**Hand-over after the visit to the rural line operator**

They need an outdoor drop-out fuse cutout for 35 kV overhead lines, one per phase, ahead of small transformers and branch lines. When the fuse link melts, its carrier must fall open by itself and show a gap that can be seen from the ground. A lineman works it with a hook stick. It is never opened under load.

**Electrical**
- 35 kV, 50 Hz, 100 A, breaking 6.3 kA
- 170 kV impulse, 70 kV power-frequency
- Creepage from each live end to the earthed mount: 700 mm or more
- Air from live metal to the earthed mount: 320 mm or more
- Open gap between the live ends: 400 mm or more

**Fits to**
- Crossarm bracket: level plate, two M12 bolts 30 mm apart. The closed unit must lean forward 15 to 25 degrees.
- Conductors, both ends: lug with a 10.5 mm hole, or bare wire. Each may pull 150 N.
- Fuse links from their stores: 19 mm button head, flexible stranded tail. We supply the first link. Crews change links on the ground with hand tools.
- Hook stick: needs eyes 26 mm inside.

**Handling**
- Mass 25 kg at most, because it is hoisted by rope
- Height closed, along its own axis: 900 mm at most
- Pull to open: 60 to 150 N. A lineman may lean on the stick with 150 N.
- It must still close when the top of the carrier arrives 15 mm to one side.

**Surroundings:** -30 to +40 C, rain and full sun, no housing.

**Volume:** 3,000 a year.

**Our shop:** a line-hardware maker with sheet cutting, presses, brakes, welding, turning, milling and rubber moulding. Regular suppliers cover ceramic and polymer insulators, castings, forgings, plastic mouldings, extrusions, springs, composites, galvanising and plating.

**Design reasoning**

## What the line asks for

Two paths run over the insulation, one from each live end to the earthed mount, and each needs 700 mm of creepage. A plain rod mounted in its middle would be over 1.4 m long, against 900 mm allowed, so the surface has to be folded into sheds.

The mechanical cases are:
- 150 N on either terminal or on the pull ring
- the weight, 21.5 kg × 9.81 = 211 N
- the knock when the falling carrier stops, which I estimate at 130 N·m about its hinge

The stores' links, with a button head and a loose tail, suit an expulsion tube: the link melts, gas from the tube wall blows out the arc, and the slack tail lets the carrier go.

## Main choices

| Question | Chosen | Alternative | Why it loses |
|---|---|---|---|
| Insulator layout | One shedded rod, clamped in its middle | Two posts on a steel beam | Needs a beam about 650 mm long, and two feet to fix where the rod has one clamp |
| Insulator material | Porcelain | Polymer on a glass rod | Much lighter, but needs a long mould and a mid-fitting set in before moulding; the mass limit doesn't force it |
| End fittings | Steel bands drawn onto the necks | Cemented metal caps | Each unit would sit in its jig until the cement sets |
| Release | Knee held by a latch, which the link holds | Link tail holds the knee directly | About 120 N on a 1.8 mm silver wire is 47 MPa, and warm silver creeps |

## Getting 700 mm of surface into a short rod

Each half carries 13 sheds, 145 and 132 mm across in turn, at 20.5 mm pitch. After rounding, the surface is 7 × 55 + 6 × 43 + 12 × 7.5 + 36 mm at the ends, or about 770 mm.

Strength is no issue. The knock is the worst case, and on the 72 mm neck it gives 130,000 / 36,600 = 3.6 MPa, against about 50 MPa that electrical porcelain bears in bending.

Fired porcelain varies by 12 mm either way in length, yet the carrier needs a fixed distance between contacts. The brackets therefore sit on straight 72 mm necks, set 648 mm apart in a jig. At 15 N·m each M10 stud pulls 15 / (0.2 × 0.010) = 7.5 kN, which is 96 MPa in the 4 × 19.6 mm band. Soft aluminium pads spread the saddle's load.

## Current that avoids the pivots

The carrier has an 8 mm thick silvered blade at each end, and each enters a beryllium copper jaw. The hinge isn't needed to carry current. The two legs of a jaw give 2 × 1.5 × 19 = 57 mm², or 1.75 A/mm² at 100 A. Stainless springs behind the jaws keep up the pressure.

The M10 terminal studs take a lug, or bare wire under a clamp plate. A 150 N rearward pull on the lower one bends the copper strap with 150 × 58 / 75 = 116 MPa, about half the yield of hard-rolled copper.

## A carrier that must fall, but only when told

The lower ferrule hangs on a toggle, and the toggle's journals lie in two hooks. With the knee straight, the cap on top of the carrier sits in a leaf spring that presses down with about 66 N. That load and a drop-out spring both try to fold the knee. A sprung flipper latches it.

The link's tail runs out of the tube, round the flipper's end and back to a clamp on the ferrule. A 35 degree flip takes up 70 mm of tail, so the mean lever is 70 / 0.61 = 115 mm. Armed, it is only about 90 mm, so the 2.3 N·m flipper spring loads the element with about 25 N, or 10 MPa. Whether warm silver creeps under that isn't shown: a long run at 100 A must tell, and if it does, the link needs a strain wire.

When the element melts, the flipper pulls the tail out and frees the knee. The cap sinks an estimated 26 mm, out of the leaf, and the carrier swings 150 degrees. With the knee straight again, its own 2.5 degree lean and the mount's 20, that brings it 172.5 degrees from upright at the end of the fall.

The ferrule's heel stops on a polyurethane buffer 50.5 mm from the knee, so the knock is 130 / 0.0505 = 2.6 kN there.

Each journal has a flat that leaves it 9.5 mm thick. They pass the hooks' 10.5 mm necks only near the hanging position, so a closed carrier can't jump out.

## Finding its way home on a stick

Guide springs flare to about 33 mm either side of centre and steer the upper blade into its jaw. The leaf's upturned tip is 50 mm wide, so it meets a cap that arrives up to 20 mm aside. The cap's 30 degree nose then snaps into the leaf's window, and a tongue stops the swing.

## Materials and processes at 3,000 a year

| Pieces | Material | Process | What it asks of the shape |
|---|---|---|---|
| Insulator | Porcelain | Extruded, turned, glazed, fired | Solid core, round rims and roots, no close fits |
| Brackets, hinge | S355, galvanised | Progressive die | Round corners; room for weld shrinkage in the hinge |
| Clamp halves, tang | S355, galvanised | Laser and bend | One thickness, holes clear of bends |
| Bands, studs | S235, galvanised | Rolled strap; flattened, threaded rod; butt welded | Equal sections at the weld |
| Jaws | Beryllium copper | Blanked and formed | Legs set inward |
| Leaves, contact springs, flipper | Stainless 301; flipper 304 | Laser, then multi-slide or brake | Generous bends |
| Terminals, strap, clamp plates | Copper | Laser; bent where needed | Wide bends |
| Ferrules; toggle | Cast brass; CuAl10 | Investment casting, then machining | Walls of about 3 mm or more, stock on fits |
| Cap, journal pin, rivet, link ends | Brass, bronzes, copper | Turning | Thread relief, chamfers |
| Tube and arc liner | Glass-epoxy on fibre | Wound one on the other | 0.1 mm bond gap in the ferrules |
| Buffer | Polyurethane | Pressed in a mould | Parts along its two pegs |

Bolts, nuts, washers, spring pins, heat-shrink sleeves and the tail rope are bought. The two torsion springs are coiled to drawing.

## Order of assembly

1. Weld tang, hinge and studs, galvanise, and shrink on the sleeves.
2. Clamp the middle of the insulator at 5 N·m.
3. Bolt the contacts and terminals to the brackets.
4. Bed the pads, set the brackets 648 mm apart and draw up the bands.
5. Bond and pin the ferrules on the tube.
6. Pull the buffer into the toggle, rivet the toggle on through its spring, then press the journal pin through flipper and spring in a fixture that sets the flats.
7. Fit link and cap, clamp the tail, hang the carrier and close it.

## Check against the brief

| Target | Verdict |
|---|---|
| 100 A, 6.3 kA breaking | To be tested |
| 170 kV impulse, 70 kV power-frequency | To be tested |
| Creepage 700 mm | Met, about 770 mm |
| Air to earth 320 mm | **Missed**: 290 mm from the brackets, about 255 mm from the toggle's eyes |
| Open gap 400 mm | Met, 648 - 16 - 29 = 603 mm |
| Falls open by itself | To be tested; the friction of both jaws must first be set against the drop-out spring and the leaf |
| Two M12 bolts, 30 mm apart | Met, 14 mm holes |
| Lean 15 to 25 degrees | Met, 20 |
| Lug or bare wire, 150 N pull | Met: 116 MPa in the copper on a rearward pull, about 150 in the worst direction, against a yield of about 250 hard-rolled |
| 19 mm button links, changed with hand tools | Met; the cap turns by hand, the tail has one M6 nut |
| Stick eyes 26 mm | Met: 29 mm in the ring, 26 mm in the toggle |
| 25 kg | Met, 21.5 kg |
| 900 mm high | Met, 803 mm over the terminals |
| Opening pull 60 to 150 N | To be tested, estimated 100 N |
| 150 N on the stick | To be tested; tang estimated at 0.26 of yield, 0.36 across a bolt hole |
| Closes 15 mm aside | Met, 20 mm |
| -30 to +40 C, rain, sun | To be tested |

The weak spots are my own trade-offs:
- The short rod costs air clearance, and passing the impulse test wouldn't cure that. Rod and carrier must grow, mostly below the clamp, for which 900 - 803 = 97 mm of height is left, and the toggle's eyes must sit a little lower, until all live metal clears 320 mm; this adds mass, to be checked against the 25 kg, and the impulse test then decides whether the longer layout stands.
- The fall sets the tang's thickness. The weight, about 150 mm out from the nearer bolt, adds 211 × 0.15 = 32 N·m to the knock, which makes 162 N·m on a rigid crossarm. Across a bolt hole, 8 mm plate would take 162,000 / 384 = 422 MPa, past its 355 MPa yield. The tang is therefore 12 mm thick and takes 162,000 / 864 = 188 MPa. Even a knock twice as hard, from a longer carrier, would give 292,000 / 864 = 338 MPa, but 5% below yield is too close for an estimate. The longer carrier's knock must be worked out, with the buffer stiff at -30 C, and the tang widened or thickened if it comes near that. It still needs a drop test, cold as well.
- A heavy fault shears the cap's 0.3 mm vent disc, and the cap must then be renewed. The tube wears too, and I expect it to last three or four heavy faults. A worn tube can burst, so we supply each crew with a plug gauge, to be tried in the mouth at every change of link; a tube that lets it in is scrapped. The breaking tests must still set its size, and show that the bore wears no faster higher up, where the arc starts; otherwise the crews need an expanding gauge that reaches there.

The model that follows doesn't have the longer rod and carrier or the lower eyes yet. That layout, the drop test, the gauge's size and every test still open in the table each hold up release.

design.py (build123d, millimetres) builds the pieces and their assembly, and ends with product, the parts list, where each made piece names the folder of its shop programs. Its other words: bodies: what moves as one, the first standing still; joins: how the copies of a body hold; joints: a tree, each at 0 in the pose drawn; after: joints that move first; holds_by: the pair that keeps a setting, or hand, or load; lifts_off: kept on by its weight, or free to be pulled out; stops: copies that meet at the end of a range; couples: gears, screws, belts and cables; followers: pushed along until they touch; springs: their two ends; cables: drawn only; order: each copy with the way it comes from, and how far; show: about six seconds of the product at work; stands: false if it is held, hung or bolted down; mounted: what a wall, door or bench holds; comes_out: pulls right out; along: threaded on before the wire is fixed; in_place: wound, tied or threaded where it sits; limbs: a latch, tab or flap that bends as part of its piece; yearly: how many are made in a year; spec: the ratings, loads, sizes and flows of such a product; turn: leaves its place by turning; tools: tool points with their payload. Part 1 of 2:

FILE: design.py
"""35 kV, 100 A outdoor drop-out fuse cutout, closed and armed."""
from math import acos, asin, atan2, cos, degrees, hypot, radians, sin, tan

from build123d import *


# Insulator
LENGTH, NECK_D, WAIST_D, CORE_D = 700, 72, 88, 92  # fired to 12 either way in length: a jig sets the brackets on the necks
SHED_D, SHEDS, SHED_PITCH, FIRST_SHED = (145, 132), 13, 20.5, 39
SHED_RIM, SHED_ROOT, SHED_R = 6.6, 13, 3.5

# Centre clamp and tang; its nuts get 5 N m, so that the ears stay sprung
SLEEVE_T, SLEEVE_ARC, BARE_ARC = 1.5, 64, 37
CLAMP_T, CLAMP_W, EAR_GAP, EAR_R, EAR_END, CLAMP_BOLT_Y = 5, 35, 23, 13.5, 82, 66
CLAMP_R = WAIST_D / 2 + SLEEVE_T
TANG_T, TANG_W, TANG_KNEE, TANG_L, TILT = 12, 50, 80, 110, 20  # in service the pole leans forward by TILT
MOUNT_D, MOUNT_HOLES = 14, (58, 88)  # for the M12 bolts of the crossarm bracket

# Holes, and washers as outside, thickness and bore
M6_HOLE, M10_HOLE, SQUARE_HOLE = 6.6, 11, 11
WASHER_M10, LOCK_M10 = (20, 2, 10.5), (18, 2.2, 10.2)
CONICAL_M10, CONICAL_M6, TAIL_WASHER = (23, 2.5, 10.5), (14, 1.5, 6.4), (18, 1.4, 6.1)  # pressed flat

# End brackets and bands; what is bolted on has its origin in the middle of the bracket's face
BAND_Z, BAND_T, BAND_W, BAND_LEG, STUD_FLAT, STUD_TAPER = 324, 4, 19.6, 10, 16, 12
BAND_R = NECK_D / 2 + SLEEVE_T + BAND_T / 2
STUD_D, UPPER_STUD, LOWER_STUD, STUD_THREAD = 10, 112, 132, 30  # their nuts get 15 N m
REACH, BRACKET_T, BRACKET_H, BRACKET_W, BRACKET_L = 103, 2.5, 32, 106, 80
SPACER_D, SPACER_L, SPACER_BORE = 21.3, 20, 12.3  # half-inch pipe, clear of the hinge's cheeks
PAD_T, PAD_H, PAD_ARC = 2, 36, 55  # soft metal between saddle and porcelain

# Contacts and terminals
BLADE_T, JAW_T, SPRING_T, JAW_HALF, JAW_R, CONTACT_BOLT_Y = 8, 1.5, 1.2, 21, 6, 7.5
JAW_FREE, SPRING_FREE = 1, 1.5  # degrees of preload, for 17 to 19 N a side on the silvered and greased blades
THROAT, THROAT_FROM, THROAT_TO, FLARE = BLADE_T / 2 + JAW_T, 62, 72, 35
JAW_FOOT, JAW_LOW, JAW_TOP = -11, 2, 21
BAR_T, BAR_W, BAR_END, BAR_X = 4, 28, 14, SPRING_T + JAW_T
UPPER_BOLT_Z, LOWER_BOLT_Z, LOWER_BAR_X, LAP_X, LAP_Z, LAP_END = 58, -69, -36, -9, -38, 12  # M10 studs for cable lugs
KEEPER_T, KEEPER_W, KEEPER_H, KEEPER_LIP = 3, 40, 26, 15
LEAF_T, LEAF_W, LEAF_R, LEAF_Z, BACKING_RISE, CROWN_X, HEEL_X, RAMP_L, RAMP = 2, 28, 8, 34, 3, -40, 20, 27, 50
LEAF_FREE, LEAF_LIFT = 5, 2  # degrees of preload, for 66 N on the cap, and of lift as the cap passes
RAMP_W, WIDENS = 50, (68, 94)  # the ramp meets a cap that comes in 20 aside
SEAT_D, TONGUE_W, TONGUE_L = 26, 14, 13
STACK, PLATE_T, PLATE_H = BAR_X + BAR_T + 2 * LEAF_T, 8, 16
LOWER_BLADE, LOWER_BLADE_H = ((54, 1.5), (58, BLADE_T / 2), (90, BLADE_T / 2)), 14  # wipes 12 along the throat
LAND_Z, WEB_T = 37, 4  # the upper blade is thin above its land, and is free after 4.5 of fall

# Hinge
HINGE_T, HINGE_W, HOOD_Z, HOOD_L, NOSE_X, NOSE_Z = 4, 57, 29, 50, 85, -5  # the hood's welds draw each cheek in by up to 0.5
JOURNAL, JOURNAL_D, JOURNAL_L, SLOT_W, HOOK_R, ENTRY = (43, -33), 12, 60, 12.6, 27, 14
JOURNAL_FLAT, SLOT_NECK, LIFT_OUT = 3.5, 10.5, 145  # the flats pass the keyholes' necks within 13 degrees of this swing
SWING, STOP_X, STOP_Z, STOP_W = 150, 3, -22, 21  # the carrier hangs plumb, its toggle at tabs under the hooks

# Toggle and flipper, about the journals
KNEE, FORK_IN, FORK_OUT, LUG_HALF, FOLD = (43, 78), 16, 23.5, 15.6, 30
KNEE_D, KNEE_PLAY, TENON_D, TENON_HOLE, RIVET_HEAD_D, RIVET_HEAD_H = 8, 0.08, 6, 6.1, 10.5, 3  # shoulder
HUB_R, KNEE_R, JOURNAL_PLAY, KNURL_D, KNURL_L = 11, 9, 0.04, 12.08, 9
OVERTRAVEL, RECOIL = 0.3, 2  # degrees past straight, to let the latch in; rise of the toggle to the hood
EYE, EYE_RIM = ((19, 95, 13), (21, 81, 6)), 3  # x, z and radius at both ends: 26 mm for a hook stick
RUNG_R, KNEE_RUNG_R, KNEE_RUNG, KNEE_RUNG_ANGLE = 3.5, 4.5, 16, 213  # two rungs tie the arms
# The ferrule's heel ends the fall on a buffer, which gives 6 mm and keeps the knock to 130 N m
BUFFER, BUFFER_L, BUFFER_W, BUFFER_H, CROSSBAR_T, BUFFER_GIVE = (8, 27.5), 18, 28, 12, 7, 9
PEG_D, PEG_PITCH, BARB_D, BARB_L = 4, 13, 5.4, 3
FLIP_T, FLIP_W, FLIP_Z, FLIP_TILT, FLIP = 2, 27, 13, 12, 35
LATCH_X, LATCH_SLOPE, FLIP_L, CURL_R, CURL_W, CURL, NOTCH_W, TAIL_PULL = 44, 8, 68.5, 6, 16, 290, 11, 70
WIRE_D, COIL_R, COIL_PITCH, COILS, SPLAY, SHORT_LEG = 2.8, 8.5, 3, 6, 12, 16
COIL_ANGLE = COILS * 360 + 90 - SPLAY
COIL_L = COIL_PITCH * COIL_ANGLE / 360
LONG_LEG = (FLIP_Z - (COIL_R + WIRE_D / 2) * cos(radians(SPLAY))) / sin(radians(SPLAY))
SPRING_RUNG = (COIL_R + WIRE_D / 2 + RUNG_R, -11)
# The drop-out spring folds the knee with 2.5 N m, against the friction of both jaws
KICK_D, KICK_R, KICK_PITCH, KICK_COILS, KICK_LEG, KICK_SPLAY, KICK_SLOT = 3, 6.5, 3.2, 4, 14, 2, 18.4
KICK_END = KNEE_RUNG_ANGLE - degrees(acos((KICK_R + KICK_D / 2 + KNEE_RUNG_R) / KNEE_RUNG))

# Fuse carrier, from the mouth of the tube
LEAN, LUG, LIP, MOUTH_D = 2.5, (-27, 36), 3, 20
TUBE_D, TUBE_L, LINER_D, BORE, BOND = 30, 647, 22, 17.5, 0.1  # liner and bore
FERRULE_D, LOWER_H, UPPER_H, SOCKET, BEAD_D, BEAD_H = 37, 33, 50, 43, 39, 3
PIN_D, PIN_L, PIN_BORE, LOWER_PIN_Z, UPPER_PIN_Z, GROOVE_W = 3, 30, 1.8, 22, 9, 3.15
RING, RING_RIM, RING_T = ((35, 20, 14.5), (25, 37, 4.5)), 3.5, 7
THREAD_D, THREAD_PITCH, SPIGOT_L, SPIGOT_BORE, RELIEF_W, RELIEF_D = 24, 1.5, 18, 15, 3, 21.6
PILOT_D, PILOT_L, RECESS_D, RECESS_H = 22, 3, 19.3, 1  # the recess centres the button under the vent
CAP_D, CAP_H, CAP_DEPTH, CAP_RELIEF_D, CAP_THREAD, NOSE_D, NOSE = 28, 26.5, 17, 24.4, 12, 20.5, 30  # knurled, set by hand
# At about 150 bar the link's button shears the disc and leaves through the vent; the cap is then renewed
VENT_D, DISC_D, DISC_T, DRAIN_D, DRAINS = 19.5, 22.3, 0.3, 2.5, 3
TAIL_SCREW_D, TAIL_SCREW_L, TAIL_SCREW_Z, TAIL_BOSS_D, TAIL_BOSS_X = 6, 20, 15, 24, 27.5
CUP_D, CUP_X, CUP_GATE = 19.6, 23, 10  # the cup keeps the tail's strands under the washer
TAIL_D, TAIL_HOLE, TAIL_MOUTH, TAIL_FLAT = 6.5, 7, 8, 4.6

# Fuse link with the 19 mm button of IEC 60282-2 and ANSI C37.42
BUTTON_D, BUTTON_H, SHANK_D, SHANK_L, ELEMENT_HOLE = 19, 3, 11, 24, 1.9
ELEMENT_D, ELEMENT_L, GRIP, SPLICE_D, SPLICE_L, SHEATH_D, SHEATH_L = 1.8, 85, 10, 9, 26, 14, 120  # melts at 220 A in 300 s

UPPER_Z = LIP + TUBE_L - SOCKET
BUTTON_Z = UPPER_Z + UPPER_H + SPIGOT_L - RECESS_H
CAP_Z = BUTTON_Z + BUTTON_H + DISC_T - CAP_DEPTH
ELEMENT_Z = BUTTON_Z - SHANK_L + GRIP - ELEMENT_L
SPLICE_Z = ELEMENT_Z + GRIP - SPLICE_L
NOSE_H, SEAT_DEPTH = ((d - NOSE_D) / 2 * tan(radians(NOSE)) for d in (CAP_D, SEAT_D))
DRAIN_Z = CAP_DEPTH - DISC_T / 2 + DRAIN_D / 2  # the sills lie under the disc's upper face
KICK_ANGLE = KICK_COILS * 360 + KICK_END + LEAN - KICK_SPLAY

MID = Pos(0, 0, BAND_Z - LOWER_BOLT_Z + BAR_END)
TOP, LOW = MID * Pos(REACH, 0, BAND_Z), MID * Pos(REACH, 0, -BAND_Z)
PIVOT = LOW * Pos(JOURNAL[0], 0, JOURNAL[1])
FLIPPER = PIVOT * Rot(0, -FLIP_TILT, 0)
KNUCKLE = PIVOT * Pos(KNEE[0], 0, KNEE[1])
KICK = KNUCKLE * Rot(0, LEAN - KICK_SPLAY, 0)
TUBE = KNUCKLE * Rot(0, LEAN, 0) * Pos(-LUG[0], 0, -LUG[1])
SEAT = TUBE * Pos(0, 0, CAP_Z + CAP_H - SEAT_DEPTH)
STUDS = [Location(Plane.YZ.offset(BAND_LEG)) * Pos(s * BAND_R, 0) for s in (-1, 1)]
UP, DOWN = (Align.CENTER, Align.CENTER, Align.MIN), (Align.CENTER, Align.CENTER, Align.MAX)


def polar(start, length, angle):
    return start[0] + length * cos(radians(angle)), start[1] + length * sin(radians(angle))


def seen_from(frame, other, x, z):
    """The point x, z of another frame, in this one."""
    point = (frame.inverse() * other * Pos(x, 0, z)).position
    return point.X, point.Z


def bent(points, thickness, radius):
    """Section of a bent strip; the metal lies left of the line."""
    with BuildSketch() as section:
        with BuildLine():
            FilletPolyline(*points, radius=radius)
            offset(amount=thickness, side=Side.LEFT)
        make_face()
    return section.sketch


def outline(points, radius):
    """A polygon with rounded corners."""
    with BuildSketch() as shape:
        with BuildLine():
            FilletPolyline(*points, radius=radius, close=True)
        make_face()
    return shape.sketch


def pear(ends, grow=0):
    """Two circles and their common tangents."""
    (*big, r1), (*small, r2) = ends
    way = degrees(atan2(small[1] - big[1], small[0] - big[0]))
    side = 90 - degrees(asin((r1 - r2) / hypot(small[0] - big[0], small[1] - big[1])))
    with BuildSketch() as shape:
        with BuildLine():
            tip = CenterArc(tuple(small), r2 + grow, way - side, 2 * side)
            back = CenterArc(tuple(big), r1 + grow, way + side, 360 - 2 * side)
            Line(tip @ 1, back @ 0)
            Line(back @ 1, tip @ 0)
        make_face()
    return shape.sketch


def flange(points, angle):
    """A flange of the hinge, bent toward +z from an edge along x; the first two points are its root."""
    axis = Axis((0, 0, HINGE_T), (1, 0, 0))
    with BuildPart() as flat:
        with BuildSketch():
            Polygon(*points, align=None)
        extrude(amount=-HINGE_T)
    with BuildPart() as part:
        with BuildSketch(Plane.XZ):
            with Locations(points[0]):
                Rectangle(points[1][0] - points[0][0], HINGE_T, align=(Align.MIN, Align.MAX))
        revolve(axis=axis, revolution_arc=angle)
        add(flat.part.rotate(axis, angle))
    return part.part


def make_insulator():
    half = []
    for n in range(SHEDS):
        z, rim = FIRST_SHED + n * SHED_PITCH, SHED_D[n % 2] / 2
        half += [(CORE_D / 2, z - SHED_ROOT / 2), (rim, z - SHED_RIM / 2),
                 (rim, z + SHED_RIM / 2), (CORE_D / 2, z + SHED_ROOT / 2)]
    half[0] = (WAIST_D / 2, half[0][1])
    half[-1:] = [(NECK_D / 2, z + SHED_ROOT), (NECK_D / 2, LENGTH / 2), (0, LENGTH / 2)]
    with BuildPart() as part:
        with BuildSketch(Plane.XZ):
            with BuildLine():
                side = FilletPolyline(*[(r, -z) for r, z in reversed(half)], *half, radius=SHED_R)
                Line(side @ 1, side @ 0)
            make_face()
        revolve(axis=Axis.Z)
    return part.part


def make_clamp_half():
    with BuildPart() as part:
        with BuildSketch():
            with BuildLine() as line:
                foot = (CLAMP_R ** 2 - (EAR_GAP / 2) ** 2) ** 0.5
                bow = ThreePointArc((EAR_GAP / 2, foot), (CLAMP_R, 0), (EAR_GAP / 2, -foot))
                Line((EAR_GAP / 2, EAR_END), bow @ 0)
                Line(bow @ 1, (EAR_GAP / 2, -EAR_END))
                fillet(line.vertices().sort_by(Axis.Y)[1:3], EAR_R)
                offset(amount=CLAMP_T, side=Side.LEFT)
            make_face()
        extrude(amount=CLAMP_W / 2, both=True)
        ends = part.edges().filter_by(Axis.X).group_by(Axis.Y)
        fillet(ends[0] + ends[-1], 6)
        with BuildSketch(Plane.YZ):
            with GridLocations(2 * CLAMP_BOLT_Y, 0, 2, 1):
                RectangleRounded(SQUARE_HOLE, SQUARE_HOLE, 1)
        extrude(amount=CLAMP_R, mode=Mode.SUBTRACT)
    return part.part


def make_clamp_sleeve(arc):
    with BuildPart() as part:
        with BuildSketch(Plane.XZ):
            with Locations((CLAMP_R + CLAMP_T / 2, 0)):
                RectangleRounded(CLAMP_T + 2 * SLEEVE_T, CLAMP_W + 2 * SLEEVE_T, SLEEVE_T)
                Rectangle(CLAMP_T, CLAMP_W, mode=Mode.SUBTRACT)
        revolve(axis=Axis.Z, revolution_arc=arc)
    return part.part


def make_tang():
    knee = (-TANG_KNEE, 0)
    slope = Plane(Pos(-TANG_KNEE, 0, 0) * Rot(0, -TILT, 0))
    with BuildPart() as part:
        with BuildSketch(Plane.XZ):
            add(bent([(-CLAMP_R + CLAMP_T, 0), knee, polar(knee, TANG_L, 180 + TILT)], TANG_T, 30))
        extrude(amount=TANG_W / 2, both=True)
        fillet(part.edges().filter_by(Axis(slope.origin, slope.z_dir)).group_by(Axis.X)[0], 15)
        Hole(CLAMP_R + CLAMP_T)
        with BuildSketch(slope):
            with Locations(*[(-x, 0) for x in MOUNT_HOLES]):
                Circle(MOUNT_D / 2)
        extrude(amount=-TANG_T, mode=Mode.SUBTRACT)
    return part.part


def band_path(leg):
    with BuildLine() as path:
        Line((leg, BAND_R), (0, BAND_R))
        CenterArc((0, 0), BAND_R, 90, 180)
        Line((0, -BAND_R), (leg, -BAND_R))
    return path.wire()


def make_band():
    with BuildPart() as part:
        with BuildSketch(Plane.YZ.offset(BAND_LEG)):
            with Locations((BAND_R, 0)):
                Rectangle(BAND_T, BAND_W)
        sweep(path=band_path(BAND_LEG))
    return part.part


def stud_taper(grow=0):
    """From the band's section to the round stud."""
    flat = Pos(0, 0, STUD_FLAT) * Wire.make_polygon([(x * (BAND_T / 2 + grow), y * (BAND_W / 2 + grow))
                                                     for x, y in ((1, -1), (1, 1), (-1, 1), (-1, -1))])
    arcs = [Edge.make_circle(STUD_D / 2 + grow, Plane.XY.offset(STUD_FLAT + STUD_TAPER), *span)
            for span in ((-30, 30), (30, 150), (150, 210), (210, 330))]
    return Solid.make_loft([flat, Wire(arcs)], ruled=True)


def make_band_sleeve():
    with BuildPart() as part:
        for grow, mode in (SLEEVE_T, Mode.ADD), (0, Mode.SUBTRACT):
            with BuildSketch(Plane.YZ.offset(BAND_LEG + STUD_FLAT)):
                with Locations((BAND_R, 0)):
                    Rectangle(BAND_T + 2 * grow, BAND_W + 2 * grow)
            sweep(path=band_path(BAND_LEG + STUD_FLAT), mode=mode)
            with Locations(*STUDS):
                add(stud_taper(grow), mode=mode)
    return part.part


def make_round(d, length, bore=0, edge=0):
    """A rod, pin, tube, disc or washer that stands on z = 0."""
    with BuildPart() as part:
        Cylinder(d / 2, length, align=UP)
        if edge:
            chamfer(part.edges().filter_by(GeomType.CIRCLE), edge)
        if bore:
            Hole(bore / 2)
    return part.part


def make_stud(length):
    with BuildPart() as part:
        Box(BAND_T, BAND_W, STUD_FLAT, align=UP)
        add(stud_taper())
        with Locations((0, 0, length)):
            Cylinder(STUD_D / 2, length - STUD_FLAT - STUD_TAPER, align=DOWN)
    return part.part


def make_saddle_pad():
    with BuildPart() as part:
        with BuildSketch(Plane.XZ):
            with Locations(((NECK_D + PAD_T) / 2, 0)):
                Rectangle(PAD_T, PAD_H)
        revolve(axis=Axis.Z, revolution_arc=2 * PAD_ARC)
    return part.part


def make_spacer():
    return make_round(SPACER_D, SPACER_L, SPACER_BORE)


def make_bracket():
    h, w = BRACKET_H / 2, BRACKET_W / 2
    with BuildPart() as part:
        with BuildSketch(Plane.XZ):
            add(bent([(-BRACKET_L, -h), (0, -h), (0, h), (-BRACKET_L, h)], BRACKET_T, BRACKET_T + 2))
        extrude(amount=w, both=True)
        with BuildSketch() as plan:
            Polygon((0, -w), (0, w), (13 - BRACKET_L, w), (-BRACKET_L, w - 16), (-BRACKET_L, 16 - w),
                    (13 - BRACKET_L, -w), align=None)
            with Locations((-REACH, 0)):
                Circle(NECK_D / 2 + PAD_T, mode=Mode.SUBTRACT)  # saddle
            fillet(plan.vertices().filter_by(lambda v: v.X < -1 and abs(v.Y) > 1), 2)
        extrude(amount=h, both=True, mode=Mode.INTERSECT)
        with Locations(Plane.YZ):
            for y, d in (BAND_R, M10_HOLE), (CONTACT_BOLT_Y, M6_HOLE):
                with GridLocations(2 * y, 0, 2, 1):
                    Hole(d / 2)
    return part.part


def contact_clip(leg, thickness, step, outer):
    """A U of strip on the line where jaw and spring meet; its legs narrow at x = step."""
    line = [(x, -y) for x, y in reversed(leg)] + leg
    with BuildPart() as part:
        with BuildSketch(Plane.XY.offset(JAW_FOOT)):
            add(bent(line if outer else line[::-1], thickness, JAW_R))
        extrude(amount=JAW_TOP - JAW_FOOT)
        with BuildSketch(Plane.XZ):
            add(outline([(step - 5, JAW_FOOT - 5), (150, JAW_FOOT - 5), (150, JAW_LOW), (step, JAW_LOW)], 2))
        extrude(amount=BRACKET_W, both=True, mode=Mode.SUBTRACT)
        with Locations(Plane.YZ):
            with GridLocations(2 * CONTACT_BOLT_Y, 0, 2, 1):
                Hole(M6_HOLE / 2, thickness)
    return part.part


def make_jaw():
    lip = (THROAT_TO, THROAT)
    return contact_clip([(0, JAW_HALF), (16, JAW_HALF), (THROAT_FROM - 12, THROAT), lip, polar(lip, 7, FLARE)],
                        JAW_T, 12, outer=False)


def make_guide_spring(side):
    lip = (THROAT_TO, THROAT)
    with BuildPart() as part:
        add(contact_clip([(0, JAW_HALF), (46, JAW_HALF), (THROAT_FROM, THROAT), lip, polar(lip, 48, FLARE)],
                         SPRING_T, 40, outer=True))
        split(bisect_by=Plane((0, side * 0.2, 0), z_dir=(0, side, 0)))
    return part.part


def make_backing_spring():
    return contact_clip([(0, JAW_HALF), (18, JAW_HALF), (THROAT_FROM - 8, THROAT), (THROAT_TO - 3, THROAT)],
                        SPRING_T, 12, outer=True)


def leaf(x, points, width):
    """A spring leaf that rises from its bolted foot at x."""
    with BuildPart() as part:
        with BuildSketch(Plane.XZ):
            add(bent([(x, JAW_FOOT), (x, points[0][1]), *points], LEAF_T, LEAF_R + LEAF_T))
        extrude(amount=width / 2, both=True)
        with Locations(Plane.YZ.offset(x)):
            with GridLocations(2 * CONTACT_BOLT_Y, 0, 2, 1):
                Hole(M6_HOLE / 2, LEAF_T)
    return part.part


def make_latch_leaf():
    seat, heel = TOP.inverse() * SEAT, seen_from(TOP, SEAT, HEEL_X, 0)
    stop = -CAP_D / 2 - LEAF_T - 0.2
    root = stop - LEAF_R - LEAF_T
    with BuildPart() as part:
        add(leaf(STACK, [(THROAT_FROM, LEAF_Z), seen_from(TOP, SEAT, CROWN_X, 0), heel, polar(heel, RAMP_L, RAMP)], RAMP_W))
        with BuildSketch():
            Polygon((0, LEAF_W / 2), (WIDENS[0], LEAF_W / 2), (WIDENS[1], RAMP_W / 2), (0, RAMP_W / 2), align=None)
            mirror(about=Plane.XZ)
        extrude(amount=2 * LEAF_Z, both=True, mode=Mode.SUBTRACT)
        with BuildSketch(Plane(seat)):  # the cap's nose sits in this window, and vents through it
            Circle(SEAT_D / 2)
            Rectangle(-root, TONGUE_W + 2.5 * LEAF_T, align=(Align.MAX, Align.CENTER))
        extrude(amount=LEAF_T, mode=Mode.SUBTRACT)
        with BuildSketch(Plane(seat * Plane.XZ.location)):  # its tongue stops the cap
            add(bent([(root - 1, 0), (stop, 0), (stop, -TONGUE_L)], LEAF_T, LEAF_R))
        extrude(amount=TONGUE_W / 2, both=True)
    return part.part


def make_backing_leaf():  # its tip bears behind the crown of the latch leaf
    crown = seen_from(TOP, SEAT, CROWN_X, 0)
    slope = degrees(atan2(crown[1] - LEAF_Z, crown[0] - THROAT_FROM))
    tip = polar(polar(crown, -4, slope), LEAF_T, slope + 90)
    return leaf(STACK - LEAF_T, [(THROAT_FROM, LEAF_Z + BACKING_RISE), tip], LEAF_W)


def make_nut_plate():
    with BuildPart() as part:
        with BuildSketch():
            RectangleRounded(PLATE_H, BAR_W, 3)
        extrude(amount=PLATE_T)
        with GridLocations(0, 2 * CONTACT_BOLT_Y, 1, 2):
            Hole(3)  # M6
    return part.part


def make_upper_terminal():
    w, top = BAR_W / 2, UPPER_BOLT_Z + BAR_END
    with BuildPart() as part:
        with BuildSketch(Plane.YZ):
            add(outline([(-w, JAW_FOOT), (w, JAW_FOOT), (w, top), (-w, top)], 3))
            with GridLocations(2 * CONTACT_BOLT_Y, 0, 2, 1):
                Circle(M6_HOLE / 2, mode=Mode.SUBTRACT)
            with Locations((0, UPPER_BOLT_Z)):
                RectangleRounded(SQUARE_HOLE, SQUARE_HOLE, 1, mode=Mode.SUBTRACT)
        extrude(amount=BAR_T)
    return part.part


def make_terminal_strap():
    x = HINGE_T + BAR_X + BAR_T
    with BuildPart() as part:
        with BuildSketch(Plane.XZ):
            add(bent([(LAP_X - LAP_END, LAP_Z), (x, LAP_Z), (x, -JAW_FOOT)], BAR_T, 2 * BAR_T))
        extrude(amount=BAR_W / 2, both=True)
        with Locations(Plane.YZ):
            with GridLocations(2 * CONTACT_BOLT_Y, 0, 2, 1):
                Hole(M6_HOLE / 2)
        with Locations((LAP_X, 0)):
            Hole(M10_HOLE / 2)
    return part.part


def make_lower_terminal():
    with BuildPart() as part:
        with BuildSketch(Plane.XZ):
            line = [(LAP_X + LAP_END, LAP_Z), (LOWER_BAR_X, LAP_Z), (LOWER_BAR_X, LOWER_BOLT_Z - BAR_END)]
            add(bent(line, BAR_T, 2 * BAR_T))
        extrude(amount=BAR_W / 2, both=True)
        fillet(part.edges().filter_by(Axis.X).group_by(Axis.Z)[0], 3)
        with Locations((LAP_X, 0, LAP_Z)):
            Hole(M10_HOLE / 2)
        with BuildSketch(Plane.YZ.offset(LOWER_BAR_X)):
            with Locations((0, LOWER_BOLT_Z)):
                RectangleRounded(SQUARE_HOLE, SQUARE_HOLE, 1)
        extrude(amount=BAR_T, mode=Mode.SUBTRACT)
    return part.part


def make_conductor_clamp():
    w, lip = KEEPER_W / 2, KEEPER_T - KEEPER_LIP
    with BuildPart() as part:
        with BuildSketch():
            add(bent([(lip, -w), (KEEPER_T, -w), (KEEPER_T, w), (lip, w)], KEEPER_T, 2 * KEEPER_T))
        extrude(amount=KEEPER_H / 2, both=True)
        with BuildSketch(Plane.YZ):
            RectangleRounded(SQUARE_HOLE, SQUARE_HOLE, 1)
        extrude(amount=KEEPER_T, mode=Mode.SUBTRACT)
    return part.part


def make_hinge():
    (x, z), w, bend, relief = JOURNAL, HINGE_W / 2, 2 * HINGE_T, HINGE_T
    chin, chin_l, chin_angle = (NOSE_X - 28, NOSE_Z), 30, 26
    tip = polar(chin, chin_l, chin_angle)
    front, rear, seat = x + SLOT_W / 2, x + SLOT_W / 2 - SLOT_NECK, z + (SLOT_W - JOURNAL_D) / 2
    with BuildPart() as part:
        with BuildSketch():
            add(bent([(100, w), (0, w), (0, 0)], HINGE_T, bend))
        extrude(amount=70, both=True)
        with BuildSketch(Plane.XZ) as cheek:
            Polygon((0, -22), (bend + 1, -22), (x - 16, z - HOOK_R), (x + HOOK_R, z - HOOK_R),
                    (x + HOOK_R, NOSE_Z - ENTRY), (front, NOSE_Z - ENTRY), (front, seat), (rear, seat), (rear, NOSE_Z),
                    chin, tip, polar(tip, 3, chin_angle + 90), (HOOD_L, HOOD_Z), (bend + 1, HOOD_Z),
                    (bend + 1, HOOD_Z - bend - relief), (0, HOOD_Z - bend - relief), align=None)
            for corner, radius in (((x + HOOK_R, z - HOOK_R), 19), ((x + HOOK_R, NOSE_Z - ENTRY), 10),
                                   ((front, NOSE_Z - ENTRY), 3), ((rear, NOSE_Z), 3)):
                fillet(cheek.vertices().sort_by_distance((*corner, 0))[0], radius)
            with Locations((x, seat)):
                Circle(SLOT_W / 2, mode=Mode.SUBTRACT)
            with Locations((x + STOP_X + relief, z + STOP_Z)):
                Rectangle(HOOK_R + relief, bend, align=Align.MAX, mode=Mode.SUBTRACT)
        extrude(amount=-w, mode=Mode.INTERSECT)
        with Locations(Plane((x + STOP_X, w - HINGE_T, z + STOP_Z), (-1, 0, 0), (0, -1, 0))):
            add(flange([(0, 0), (STOP_W, 0), (STOP_W, 5), (0, 5)], 90))  # stop tab
        with Locations(Pos(chin[0], w, chin[1]) * Rot(0, -chin_angle, 0) * Rot(-90, 0, 0)):
            add(flange([(5, 0), (chin_l, 0), (chin_l - 1, 10), (chin_l - 6, 10)], 25))  # lead-in for the toggle
        with Locations(Plane((HINGE_T, 0, HOOD_Z - bend), (0, 1, 0), (1, 0, 0))):
            neck, edge = w - bend - relief, w - HINGE_T - 0.5
            add(flange([(0, 0), (neck, 0), (edge, 3), (edge, HOOD_L - bend), (0, HOOD_L - bend)], 90))  # hood
            Box(neck, relief, HINGE_T, align=(Align.MIN, Align.MAX, Align.MAX))
        mirror(about=Plane.XZ)
        with Locations(Plane.YZ):
            with GridLocations(2 * CONTACT_BOLT_Y, 0, 2, 1):
                Hole(M6_HOLE / 2)
    return part.part


def toggle_rungs():
    return polar(KNEE, KNEE_RUNG, KNEE_RUNG_ANGLE), seen_from(PIVOT, FLIPPER, *SPRING_RUNG)


def toggle_casting():
    rungs = toggle_rungs()
    landing = [seen_from(PIVOT * Rot(0, SWING, 0), PIVOT, STOP_X, z) for z in (STOP_Z, STOP_Z - 10)]  # meets the stop tab
    shoulder = HOOD_Z - HINGE_T - RECOIL - JOURNAL[1]  # under the hood, which takes the thrust of the exhaust
    with BuildPart() as part:
        with BuildSketch(Plane.XZ.offset(FORK_IN)):
            add(outline([(-HUB_R, 0), (9, 0), *landing, (25, 50), (42, 66), (56, 71), (45, 86), (30, 92),
                         (12, 82), (9, shoulder), (-2, shoulder), (-2, 36), (-HUB_R, 22)], 2))
            Circle(HUB_R)
            Rectangle(HUB_R, JOURNAL_D, align=(Align.MAX, Align.CENTER))  # gate pad
            SlotCenterPoint((rungs[1][0] / 2, rungs[1][1] / 2), rungs[1], 2 * RUNG_R + 2)
            with Locations(KNEE):
                Circle(KNEE_R)
            add(pear(EYE, EYE_RIM))
            add(pear(EYE), mode=Mode.SUBTRACT)
        extrude(amount=FORK_OUT - FORK_IN)
        with BuildSketch(Plane.XZ):
            for rung, radius in zip(rungs, (KNEE_RUNG_R, RUNG_R)):
                with Locations(rung):
                    Circle(radius)
            with Locations(BUFFER):  # crossbar
                RectangleRounded(CROSSBAR_T, BUFFER_H, 1.5, align=(Align.MAX, Align.CENTER))
        extrude(amount=FORK_IN)
        with BuildSketch(Plane.XZ.offset(FORK_IN)):  # bosses centre the flipper
            Circle(9)
            with Locations(BUFFER):
                Rectangle(CROSSBAR_T, BUFFER[1], align=Align.MAX)
        extrude(amount=FLIP_W / 2 + 0.5 - FORK_IN)
        inside = part.faces().filter_by_position(Axis.Y, -FORK_IN - 0.1, 0.1 - FORK_IN)[0]
        fillet(inside.inner_wires().sort_by(Axis.Z)[:-1].edges(), 0.8)
        mirror(about=Plane.XZ)
    return part.part


def make_toggle():
    with BuildPart() as part:
        add(toggle_casting())
        with Locations(Plane.XZ):
            Hole(JOURNAL_D / 2)
            with Locations(KNEE):
                Hole(TENON_HOLE / 2)
                Cylinder(KNEE_D / 2, FORK_OUT, align=UP, mode=Mode.SUBTRACT)
        with Locations(Plane.YZ.offset(BUFFER[0]) * Pos(0, BUFFER[1])):
            with GridLocations(PEG_PITCH, 0, 2, 1):
                Hole(PEG_D / 2, CROSSBAR_T)
    return part.part


def make_buffer():  # its barbed pegs are pulled through the toggle's crossbar
    with BuildPart() as part:
        with BuildSketch():
            RectangleRounded(BUFFER_H, BUFFER_W, 1)
        extrude(amount=BUFFER_L)
        with GridLocations(0, PEG_PITCH, 1, 2):
            Cylinder(PEG_D / 2, CROSSBAR_T, align=DOWN)
            with Locations((0, 0, -CROSSBAR_T)):
                Cone(PEG_D / 2 - 0.5, BARB_D / 2, BARB_L, align=DOWN)
    return part.part


def make_journal_pin():
    with BuildPart() as part:
        add(make_round(JOURNAL_D - JOURNAL_PLAY, JOURNAL_L, edge=1))
        with Locations((0, 0, JOURNAL_L / 2 + FORK_OUT)):  # the knurl bites into one hub
            Cylinder(KNURL_D / 2, KNURL_L, align=DOWN)
        with Locations(*[(JOURNAL_FLAT + JOURNAL_D / 2, 0, z) for z in (0, JOURNAL_L)]):
            Box(JOURNAL_D, JOURNAL_D, JOURNAL_L - 2 * FORK_OUT, mode=Mode.SUBTRACT)
    return part.part


def make_flipper():
    w, top = FLIP_W / 2, FLIP_Z + FLIP_T
    edge = degrees(atan2(SPRING_RUNG[1], SPRING_RUNG[0]) + asin(RUNG_R / hypot(*SPRING_RUNG))) + FLIP
    end = (FLIP_L, FLIP_L * tan(radians(edge)))  # this edge lands on the toggle's rung
    with BuildPart() as part:
        with BuildSketch(Plane.YZ):
            add(bent([(w, -top), (w, top), (-w, top), (-w, -top)], FLIP_T, 2 * FLIP_T))
        extrude(amount=FLIP_L, both=True)
        with BuildSketch(Plane.XZ):
            Polygon((-17, top), (-17, 7), (-9, -5), (0, 0), end, (FLIP_L, top), align=None)
            Circle(10.5)
            Circle(JOURNAL_D / 2 + 0.15, mode=Mode.SUBTRACT)
        extrude(amount=w, both=True, mode=Mode.INTERSECT)
        with BuildSketch(Plane.XY.offset(FLIP_Z)):
            with Locations((LATCH_X, 0)):
                RectangleRounded(14, BLADE_T + 3, 1, align=(Align.MAX, Align.CENTER))
            with Locations((FLIP_L - 3, 4.5)):  # the tail is laid in from the side, and falls free that way
                RectangleRounded(NOTCH_W, FLIP_W, 3, align=Align.MAX)
            with Locations((FLIP_L, -CURL_W / 2)):
                Rectangle(NOTCH_W, FLIP_W, align=Align.MAX)
        extrude(amount=FLIP_Z, both=True, mode=Mode.SUBTRACT)
        with BuildSketch(Plane.YZ.offset(FLIP_L)):  # the tail runs round this curl
            with Locations((0, top - FLIP_T / 2)):
                Rectangle(CURL_W, FLIP_T)
        revolve(axis=Axis((FLIP_L, 0, top - CURL_R), (0, 1, 0)), revolution_arc=CURL)
    return part.part


def torsion_spring(wire, radius, pitch, angle, first_leg, last_leg):
    with BuildPart() as part:
        with BuildLine():
            coil = Helix(pitch, pitch * angle / 360, radius)
            leg = Line((radius, -first_leg), coil @ 0)
            Line(coil @ 1, coil @ 1 + polar((0, 0), last_leg, angle + 90))
        with BuildSketch(Plane(leg @ 0, z_dir=leg % 0)):
            Circle(wire / 2)
        sweep()
    return part.part


def make_flipper_spring():
    return torsion_spring(WIRE_D, COIL_R, COIL_PITCH, COIL_ANGLE, SHORT_LEG, LONG_LEG)


def make_dropout_spring():
    return torsion_spring(KICK_D, KICK_R, KICK_PITCH, KICK_ANGLE, KICK_LEG, KICK_LEG)


def make_fuse_tube():
    with BuildPart() as part:
        with BuildSketch(Plane.XZ):
            with Locations((LINER_D / 2, 0)):
                Rectangle((TUBE_D - LINER_D) / 2, TUBE_L, align=Align.MIN)
            with Locations((TUBE_D / 2, LOWER_PIN_Z - LIP), (TUBE_D / 2, TUBE_L - SOCKET + UPPER_PIN_Z)):
                Rectangle(PIN_D + 2 * BOND, GROOVE_W, mode=Mode.SUBTRACT)  # for the ferrule pins
        revolve(axis=Axis.Z)
    return part.part


def make_liner():
    return make_round(LINER_D, TUBE_L, BORE)


def spring_slot():
    """The room for the drop-out spring between the ears of the lug."""
    with BuildPart() as part:
        with Locations((-FERRULE_D / 2, 0, LUG[1] - KICK_LEG - 1)):
            Box(TUBE_D, KICK_SLOT, UPPER_H, align=(Align.MAX, Align.CENTER, Align.MIN))
        with Locations((0, 0, LOWER_H)):
            Box(2 * TUBE_D, KICK_SLOT, UPPER_H, align=UP)
    return part.part


def lower_ferrule_body():
    rung, clear = KNEE_RUNG_ANGLE + LEAN, degrees(asin(KNEE_RUNG_R / KNEE_RUNG))
    straight, folded = rung + clear + BUFFER_GIVE, rung - FOLD - clear
    top, face, slope = FLIP_Z + FLIP_T, LATCH_X - 0.1, tan(radians(LATCH_SLOPE))
    catch = [seen_from(PIVOT, FLIPPER, face + x, top + z)
             for x, z in [(-13, 0), (-7, 0), (-6, -5.5), (-1.5, -5.5), (-3.5 * slope, -3.5), (6 * slope, 6)]]
    back = BUFFER[0] + BUFFER_L + (KNEE[1] - BUFFER[1]) * radians(OVERTRAVEL)
    heel = [(back, BUFFER[1] + BUFFER_H / 2), (back, BUFFER[1] - BUFFER_H / 2), *catch[:2]]
    beside = Plane(TUBE.inverse() * PIVOT * Plane.XZ.location)
    with BuildPart() as part:
        add(make_round(FERRULE_D, LOWER_H, MOUTH_D))
        fillet(part.edges().group_by(Axis.Z)[0], 2)  # the tail is drawn round these edges
        with Locations((0, 0, LOWER_H - BEAD_H)):
            add(make_round(BEAD_D, BEAD_H, MOUTH_D, 0.7))
        with BuildSketch(beside):  # the catch for the flipper slopes toward release
            Polygon((54, 42), (54, 61), (40, 61), (39, 50), (back, 45), heel[1], *catch, (52, 35), align=None)
        extrude(amount=BLADE_T / 2, both=True)
        with BuildSketch(beside):  # the heel meets the buffer behind it and the flipper under it
            Polygon(*heel, (heel[-1][0] + 3, heel[0][1]), align=None)
        extrude(amount=BUFFER_W / 2, both=True)
        with BuildSketch(Plane(TUBE.inverse() * LOW * Pos(HINGE_T + SPRING_T, 0, JAW_TOP))):  # contact blade
            Polygon(*[(x, -y) for x, y in LOWER_BLADE], *reversed(LOWER_BLADE), align=None)
        extrude(amount=-LOWER_BLADE_H)
        with BuildSketch(Plane.XZ):  # the toggle's rung plays between two faces of the lug
            Polygon((-6, 16), (-6, LOWER_H), (-18, LOWER_H), polar(LUG, KNEE_R, 70), polar(LUG, KNEE_RUNG, folded - 35),
                    polar(LUG, KNEE_RUNG + 2, folded), LUG, polar(LUG, KNEE_RUNG + 3, straight), (-34, 16), align=None)
            with Locations(LUG):
                Circle(KNEE_R)
        extrude(amount=LUG_HALF, both=True)
        add(spring_slot(), mode=Mode.SUBTRACT)
        with BuildSketch(Plane.YZ.offset(TAIL_BOSS_X)):
            with Locations((0, TAIL_SCREW_Z)):
                Circle(TAIL_BOSS_D / 2)
        extrude(amount=-TUBE_D / 2)
    return part.part


def make_lower_ferrule():
    with BuildPart() as part:
        add(lower_ferrule_body())
        with Locations(Pos(0, 0, TAIL_SCREW_Z) * Rot(0, 90, 0)):
            Cylinder(TAIL_SCREW_D / 2, TAIL_BOSS_X, align=UP, mode=Mode.SUBTRACT)
        with BuildSketch(Plane.YZ.offset(CUP_X)):
            with Locations((0, TAIL_SCREW_Z)):
                Circle(CUP_D / 2)
                Rectangle(CUP_GATE, TAIL_BOSS_D, align=(Align.CENTER, Align.MAX))
        extrude(amount=TAIL_BOSS_X - CUP_X, mode=Mode.SUBTRACT)
        with Locations((0, 0, LIP)):
            Cylinder(TUBE_D / 2 + BOND, UPPER_H, align=UP, mode=Mode.SUBTRACT)
        with Locations(Plane.XZ):
            with Locations(LUG):
                Hole(KNEE_D / 2)
            with Locations((-TUBE_D / 2, LOWER_PIN_Z)):
                Hole(PIN_D / 2)
    return part.part


def upper_ferrule_body():
    with BuildPart() as part:
        Cylinder(FERRULE_D / 2, UPPER_H, align=UP)
        fillet(part.edges().sort_by(Axis.Z)[-1], 2.5)
        add(make_round(BEAD_D, BEAD_H, edge=0.7))
        with BuildSketch(Plane.XZ):  # contact blade
            Polygon((-15, 25), (-15, 45.5), (-80, 45.5), (-80, 31), (-54, 31), align=None)
        extrude(amount=BLADE_T / 2, both=True)
        chamfer(part.edges().filter_by(Axis.Z).group_by(Axis.X)[0], 2)
        with BuildSketch(Plane.XZ.offset(BLADE_T / 2), Plane.XZ.offset(-BLADE_T / 2)):
            add(outline([(-22, 30), (-22, 43), (-50, 43), (-50, 35)], 2))
        extrude(amount=2, both=True, mode=Mode.SUBTRACT)
        fillet(part.edges(Select.LAST).filter_by_position(Axis.Y, 1.9 - BLADE_T / 2, BLADE_T / 2 - 1.9), 1)
        with BuildSketch(Plane.YZ.offset(-55)):  # the jaw squeezes this bevel out downward
            Polygon((BLADE_T / 2, LAND_Z), (BLADE_T / 2, UPPER_H), (WEB_T / 2, UPPER_H), (WEB_T / 2, LAND_Z + 2), align=None)
            mirror(about=Plane.YZ)
        extrude(amount=-TUBE_D, mode=Mode.SUBTRACT)
        with BuildPart() as ring:
            with BuildSketch(Plane.XZ):
                add(pear(RING, RING_RIM))
                add(pear(RING), mode=Mode.SUBTRACT)
            extrude(amount=RING_T / 2, both=True)
            fillet(ring.edges().filter_by(Axis.Y, reverse=True), 1.2)
        with Locations(Plane.XZ * Pos(0, UPPER_PIN_Z)):
            with GridLocations(TUBE_D, 0, 2, 1):
                Cylinder(4.5, PIN_L)
    return part.part


def make_upper_ferrule():
    with BuildPart() as part:
        add(upper_ferrule_body())
        with Locations(Plane.XZ * Pos(0, UPPER_PIN_Z)):
            with GridLocations(TUBE_D, 0, 2, 1):
                Hole(PIN_D / 2)
        with Locations((0, 0, UPPER_H)):
            Cylinder(RELIEF_D / 2, RELIEF_W, align=UP)
        with Locations((0, 0, UPPER_H + RELIEF_W)):
            Cylinder(THREAD_D / 2, SPIGOT_L - RELIEF_W - PILOT_L, align=UP)
        chamfer(part.edges().sort_by(Axis.Z)[-1], (THREAD_D - PILOT_D) / 2)
        with Locations((0, 0, UPPER_H + SPIGOT_L)):
            Cylinder(PILOT_D / 2, PILOT_L, align=DOWN)
            CounterBoreHole(SPIGOT_BORE / 2, RECESS_D / 2, RECESS_H)
        Cylinder(TUBE_D / 2 + BOND, SOCKET, align=UP, mode=Mode.SUBTRACT)
    return part.part


def make_cap():
    with BuildPart() as part:
        Cylinder(CAP_D / 2, CAP_H - NOSE_H, align=UP)
        with Locations((0, 0, CAP_H)):
            Cone(CAP_D / 2, NOSE_D / 2, NOSE_H, align=DOWN)
        Cylinder((THREAD_D - THREAD_PITCH) / 2, CAP_DEPTH, align=UP, mode=Mode.SUBTRACT)
        with Locations((0, 0, CAP_THREAD)):
            Cylinder(THREAD_D / 2, CAP_THREAD, align=DOWN, mode=Mode.SUBTRACT)
            Cylinder(CAP_RELIEF_D / 2, RELIEF_W, align=UP, mode=Mode.SUBTRACT)
        Hole(VENT_D / 2)
        with Locations(*[Pos(0, 0, DRAIN_Z) * Rot(0, 0, a) * Rot(0, 90, 0) for a in range(90 // DRAINS, 180, 180 // DRAINS)]):
            Hole(DRAIN_D / 2)
    return part.part


def make_vent_disc():
    return make_round(DISC_D, DISC_T)


def make_link_button():
    with BuildPart() as part:
        Cylinder(BUTTON_D / 2, BUTTON_H, align=UP)
        Cylinder(SHANK_D / 2, SHANK_L, align=DOWN)
        with Locations((0, 0, -SHANK_L)):
            Hole(ELEMENT_HOLE / 2, GRIP)
    return part.part


def make_fuse_element():
    return make_round(ELEMENT_D, ELEMENT_L)


def make_link_splice():
    with BuildPart() as part:
        Cylinder(SPLICE_D / 2, SPLICE_L, align=UP)
        with Locations(Rot(180, 0, 0)):
            CounterSinkHole(TAIL_HOLE / 2, TAIL_MOUTH / 2, GRIP, 90)
        with Locations((0, 0, SPLICE_L)):
            Hole(ELEMENT_HOLE / 2, GRIP)
    return part.part


def make_link_sheath():
    return make_round(SHEATH_D, SHEATH_L, SHANK_D + 2 * BOND)


def make_link_tail():
    """The turn of the tail that its nut squeezes into the cup; the free length is the product's cable."""
    return make_round(TAIL_SCREW_D + 2 * TAIL_D, TAIL_FLAT, TAIL_SCREW_D + 0.4)


def make_nut(d, across, height):
    with BuildPart() as part:
        Cylinder(across * 0.58, height, align=UP)
        chamfer(part.edges().filter_by(GeomType.CIRCLE), across * 0.07)
        with BuildSketch():
            RegularPolygon(across / 2, 6, major_radius=False)
        extrude(amount=height, mode=Mode.INTERSECT)
        Hole(d / 2)
    return part.part


def make_bolt(d, across, head, length):
    with BuildPart() as part:
        add(make_nut(d, across, head))
        with Locations((0, 0, head)):
            Cylinder(d / 2, head + length, align=DOWN)
        chamfer(part.edges().sort_by(Axis.Z)[0], 0.6)
    return part.part


def make_set_screw(d, length):
    with BuildPart() as part:
        Cylinder(d / 2, length, align=DOWN)
        chamfer(part.edges().sort_by(Axis.Z)[0], 0.6)
        with BuildSketch():
            RegularPolygon(d / 4, 6, major_radius=False)
        extrude(amount=-3.5, mode=Mode.SUBTRACT)
    return part.part


def make_carriage_bolt(length):
    """DIN 603, M10."""
    with BuildPart() as part:
        with BuildSketch(Plane.XZ):
            with BuildLine():
                side = Polyline((0, 5), (0, -length), (4.4, -length), (5, 0.6 - length), (5, 0), (12, 0), (12, 1))
                TangentArc(side @ 0, side @ 1, tangent=(1, 0))
            make_face()
        revolve(axis=Axis.Z)
        Box(10, 10, 4, align=DOWN)
    return part.part


def rivet_head():
    with BuildPart() as part:
        with BuildSketch(Plane.XZ):
            with BuildLine():
                side = Polyline((0, RIVET_HEAD_H), (0, 0), (RIVET_HEAD_D / 2, 0))
                TangentArc(side @ 0, side @ 1, tangent=(1, 0))
            make_face()
        revolve(axis=Axis.Z)
    return part.part


def rivet_blank(proud):
    """Its shoulder stands on the far arm of the toggle, so that setting it cannot pinch the knee."""
    with BuildPart() as part:
        add(rivet_head())
        Cylinder((KNEE_D - KNEE_PLAY) / 2, FORK_OUT + FORK_IN, align=DOWN)
        Cylinder(TENON_D / 2, 2 * FORK_OUT + proud, align=DOWN)
    return part.part


def make_rivet():
    with BuildPart() as part:
        add(rivet_blank(0))
        with Locations(Pos(0, 0, -2 * FORK_OUT) * Rot(180, 0, 0)):
            add(rivet_head())
    return part.part


def make_spring_washer(d, thickness, bore):
    """DIN 127, pressed flat."""
    with BuildPart() as part:
        add(make_round(d, thickness, bore))
        with Locations((d / 2, 0)):
            Box(d, 1, d, mode=Mode.SUBTRACT)
    return part.part

FORWARD, BACK, ACROSS = Rot(0, 90, 0), Rot(0, -90, 0), Rot(90, 0, 0)
SIDES = (-1, 1)
NECKS = [end * Pos(-REACH, 0, 0) for end in (TOP, LOW)]
IN_HINGE = LOW * Pos(HINGE_T, 0, 0)
TERMINALS = [TOP * Pos(BAR_X + BAR_T, 0, UPPER_BOLT_Z), LOW * Pos(LOWER_BAR_X + BAR_T, 0, LOWER_BOLT_Z)]
M10_SEATS = [*[MID * Pos(-EAR_GAP / 2 - CLAMP_T, s * CLAMP_BOLT_Y, 0) * BACK for s in SIDES],
             *[TOP * Pos(0, s * BAND_R, 0) * FORWARD for s in SIDES],
             *[LOW * Pos(SPACER_L, s * BAND_R, 0) * FORWARD for s in SIDES]]
CURRENT_SEATS = [*[place * Pos(-BAR_T - KEEPER_T, 0, 0) * BACK for place in TERMINALS], LOW * Pos(LAP_X, 0, LAP_Z + BAR_T)]
NUT_SEATS = [*[place * Pos(0, 0, WASHER_M10[1] + LOCK_M10[1]) for place in M10_SEATS],
             *[place * Pos(0, 0, CONICAL_M10[1]) for place in CURRENT_SEATS]]
M6_SEATS = [end * Pos(-BRACKET_T, s * CONTACT_BOLT_Y, 0) * BACK for end in (TOP, LOW) for s in SIDES]
PINS = [TUBE * Pos(s * TUBE_D / 2, PIN_L / 2, z) * ACROSS
        for s, z in ((-1, LOWER_PIN_Z), (-1, UPPER_Z + UPPER_PIN_Z), (1, UPPER_Z + UPPER_PIN_Z))]
TAIL_SEAT = TUBE * Pos(CUP_X + TAIL_FLAT, 0, TAIL_SCREW_Z) * FORWARD
TAIL_STUD = TUBE * Pos(TUBE_D / 2 + 1 + TAIL_SCREW_L, 0, TAIL_SCREW_Z) * FORWARD  # set for good with thread lock, 1 clear of the tube

if __name__ == "__main__":
    assembly = Compound(children=[
        MID * make_insulator(),  # Insulator-1
        *[MID * Rot(0, 0, a) * make_clamp_half() for a in (180, 0)],  # Clamp half
        MID * make_tang(),  # Tang-1
        MID * Rot(0, 0, -SLEEVE_ARC) * make_clamp_sleeve(2 * SLEEVE_ARC),  # Front sleeve-1
        *[MID * Rot(a, 0, 180 + BARE_ARC) * make_clamp_sleeve(SLEEVE_ARC - BARE_ARC) for a in (0, 180)],  # Rear sleeve
        *[MID * Pos(EAR_GAP / 2 + CLAMP_T, s * CLAMP_BOLT_Y, 0) * FORWARD * make_carriage_bolt(60) for s in SIDES],  # Clamp bolt
        *[end * make_bracket() for end in (TOP, LOW)],  # Bracket
        *[neck * Rot(0, 0, -PAD_ARC) * make_saddle_pad() for neck in NECKS],  # Saddle pad
        *[neck * make_band() for neck in NECKS],  # Band
        *[neck * make_band_sleeve() for neck in NECKS],  # Band sleeve
        *[NECKS[0] * place * make_stud(UPPER_STUD) for place in STUDS],  # Upper stud
        *[NECKS[1] * place * make_stud(LOWER_STUD) for place in STUDS],  # Lower stud
        *[LOW * Pos(0, s * BAND_R, 0) * FORWARD * make_spacer() for s in SIDES],  # Spacer
        *[end * Pos(SPRING_T, 0, 0) * make_jaw() for end in (TOP, IN_HINGE)],  # Contact jaw
        TOP * Pos(SPRING_T, 0, 0) * make_guide_spring(-1),  # Left guide spring-1
        TOP * Pos(SPRING_T, 0, 0) * make_guide_spring(1),  # Right guide spring-1
        IN_HINGE * Pos(SPRING_T, 0, 0) * make_backing_spring(),  # Backing spring-1
        TOP * make_latch_leaf(),  # Latch leaf-1
        TOP * make_backing_leaf(),  # Backing leaf-1
        TOP * Pos(BAR_X, 0, 0) * make_upper_terminal(),  # Upper terminal-1
        LOW * make_hinge(),  # Hinge-1
        LOW * make_terminal_strap(),  # Terminal strap-1
        LOW * make_lower_terminal(),  # Lower terminal-1
        LOW * Pos(LAP_X, 0, LAP_Z - BAR_T) * Rot(180, 0, 90) * make_bolt(10, 16, 6.4, 25),  # Lap bolt-1
        *[place * Pos(-BAR_T, 0, 0) * Rot(0, 0, 180) * make_conductor_clamp() for place in TERMINALS],  # Conductor clamp
        *[place * FORWARD * make_carriage_bolt(30) for place in TERMINALS],  # Terminal bolt
        *[place * make_round(*WASHER_M10) for place in M10_SEATS],  # Washer M10
        *[place * Pos(0, 0, WASHER_M10[1]) * make_spring_washer(*LOCK_M10) for place in M10_SEATS],  # Lock washer M10
        *[place * make_round(*CONICAL_M10) for place in CURRENT_SEATS],  # Conical washer M10
        *[place * make_nut(10, 16, 8.4) for place in NUT_SEATS],  # Nut M10
        *[place * Pos(0, 0, CONICAL_M6[1]) * make_bolt(6, 10, 4, 25) for place in M6_SEATS],  # Contact bolt
        *[place * make_round(*CONICAL_M6) for place in M6_SEATS],  # Conical washer M6
        *[end * Pos(x, 0, 0) * FORWARD * make_nut_plate() for end, x in ((TOP, STACK), (IN_HINGE, BAR_X + BAR_T))],  # Nut plate
        PIVOT * make_toggle(),  # Toggle-1
        PIVOT * Pos(BUFFER[0], 0, BUFFER[1]) * FORWARD * make_buffer(),  # Buffer-1
        PIVOT * Pos(0, JOURNAL_L / 2, 0) * ACROSS * Rot(0, 0, 180 + LIFT_OUT) * make_journal_pin(),  # Journal pin-1
        KNUCKLE * Pos(0, -FORK_OUT, 0) * ACROSS * make_rivet(),  # Toggle rivet-1
        KICK * Pos(0, KICK_PITCH * KICK_ANGLE / 720, 0) * ACROSS * make_dropout_spring(),  # Drop-out spring-1
        FLIPPER * make_flipper(),  # Flipper-1
        FLIPPER * Pos(0, COIL_L / 2, 0) * ACROSS * make_flipper_spring(),  # Flipper spring-1
        TUBE * make_lower_ferrule(),  # Lower ferrule-1
        TUBE * Pos(0, 0, LIP) * make_fuse_tube(),  # Fuse tube-1
        TUBE * Pos(0, 0, LIP) * make_liner(),  # Arc liner-1
        TUBE * Pos(0, 0, UPPER_Z) * make_upper_ferrule(),  # Upper ferrule-1
        *[place * make_round(PIN_D, PIN_L, PIN_BORE, 0.3) for place in PINS],  # Ferrule pin
        TUBE * Pos(0, 0, CAP_Z) * make_cap(),  # Cap-1
        TUBE * Pos(0, 0, BUTTON_Z + BUTTON_H) * make_vent_disc(),  # Vent disc-1
        TUBE * Pos(0, 0, BUTTON_Z) * make_link_button(),  # Link button-1
        TUBE * Pos(0, 0, ELEMENT_Z) * make_fuse_element(),  # Fuse element-1
        TUBE * Pos(0, 0, SPLICE_Z) * make_link_splice(),  # Link splice-1
        TUBE * Pos(0, 0, BUTTON_Z - GRIP - SHEATH_L) * make_link_sheath(),  # Link sheath-1
        TAIL_SEAT * Pos(0, 0, -TAIL_FLAT) * make_link_tail(),  # Link tail-1
        TAIL_SEAT * make_round(*TAIL_WASHER),  # Tail washer-1
        TAIL_STUD * make_set_screw(TAIL_SCREW_D, TAIL_SCREW_L),  # Tail screw-1
        TAIL_SEAT * Pos(0, 0, TAIL_WASHER[1]) * make_nut(6, 10, 5.2),  # Tail nut-1
    ])


def at(frame, x=0, z=0):
    return list((frame * Pos(x, 0, z)).position)


def way(frame, x, z):
    return list(Vector(at(frame, x, z)) - frame.position)


def made(folder, material, finish, **more):
    return {"folder": folder, "material": material, "finish": finish, **more}


def bought(name, material, finish, **more):
    return {"bought": name, "material": material, "finish": finish, **more}


def thread(male, d, pitch, start, end):
    return [{"male": male, "d": d, "pitch": pitch, "from": [0, 0, start], "to": [0, 0, end]}]


def put(direction, travel, *names):
    return {"put": list(names), "from": direction, "travel": travel}


def copies(name, *numbers):
    return [f"{name}-{n}" for n in numbers]


def nuts(direction, *numbers):
    return [put(direction, 30, *copies(name, *numbers)) for name in ("Washer M10", "Lock washer M10", "Nut M10")]


def contact_bolts(*numbers):
    return [put(REAR, 25, *copies(name, *numbers)) for name in ("Conical washer M6", "Contact bolt")]


def band(n, studs):
    return {"group": f"band {n}", "steps": [{"put": [f"Band-{n}"]}, put(FRONT, 20, *copies(studs, 1, 2)),
                                            {"put": [f"Band sleeve-{n}"], "along": f"Band-{n}"}]}


FRONT, REAR, ABOVE, BELOW, SIDE = [1, 0, 0], [-1, 0, 0], [0, 0, 1], [0, 0, -1], [0, -1, 0]
HEAD, MOUTH = way(TUBE, 0, 1), way(TUBE, 0, -1)
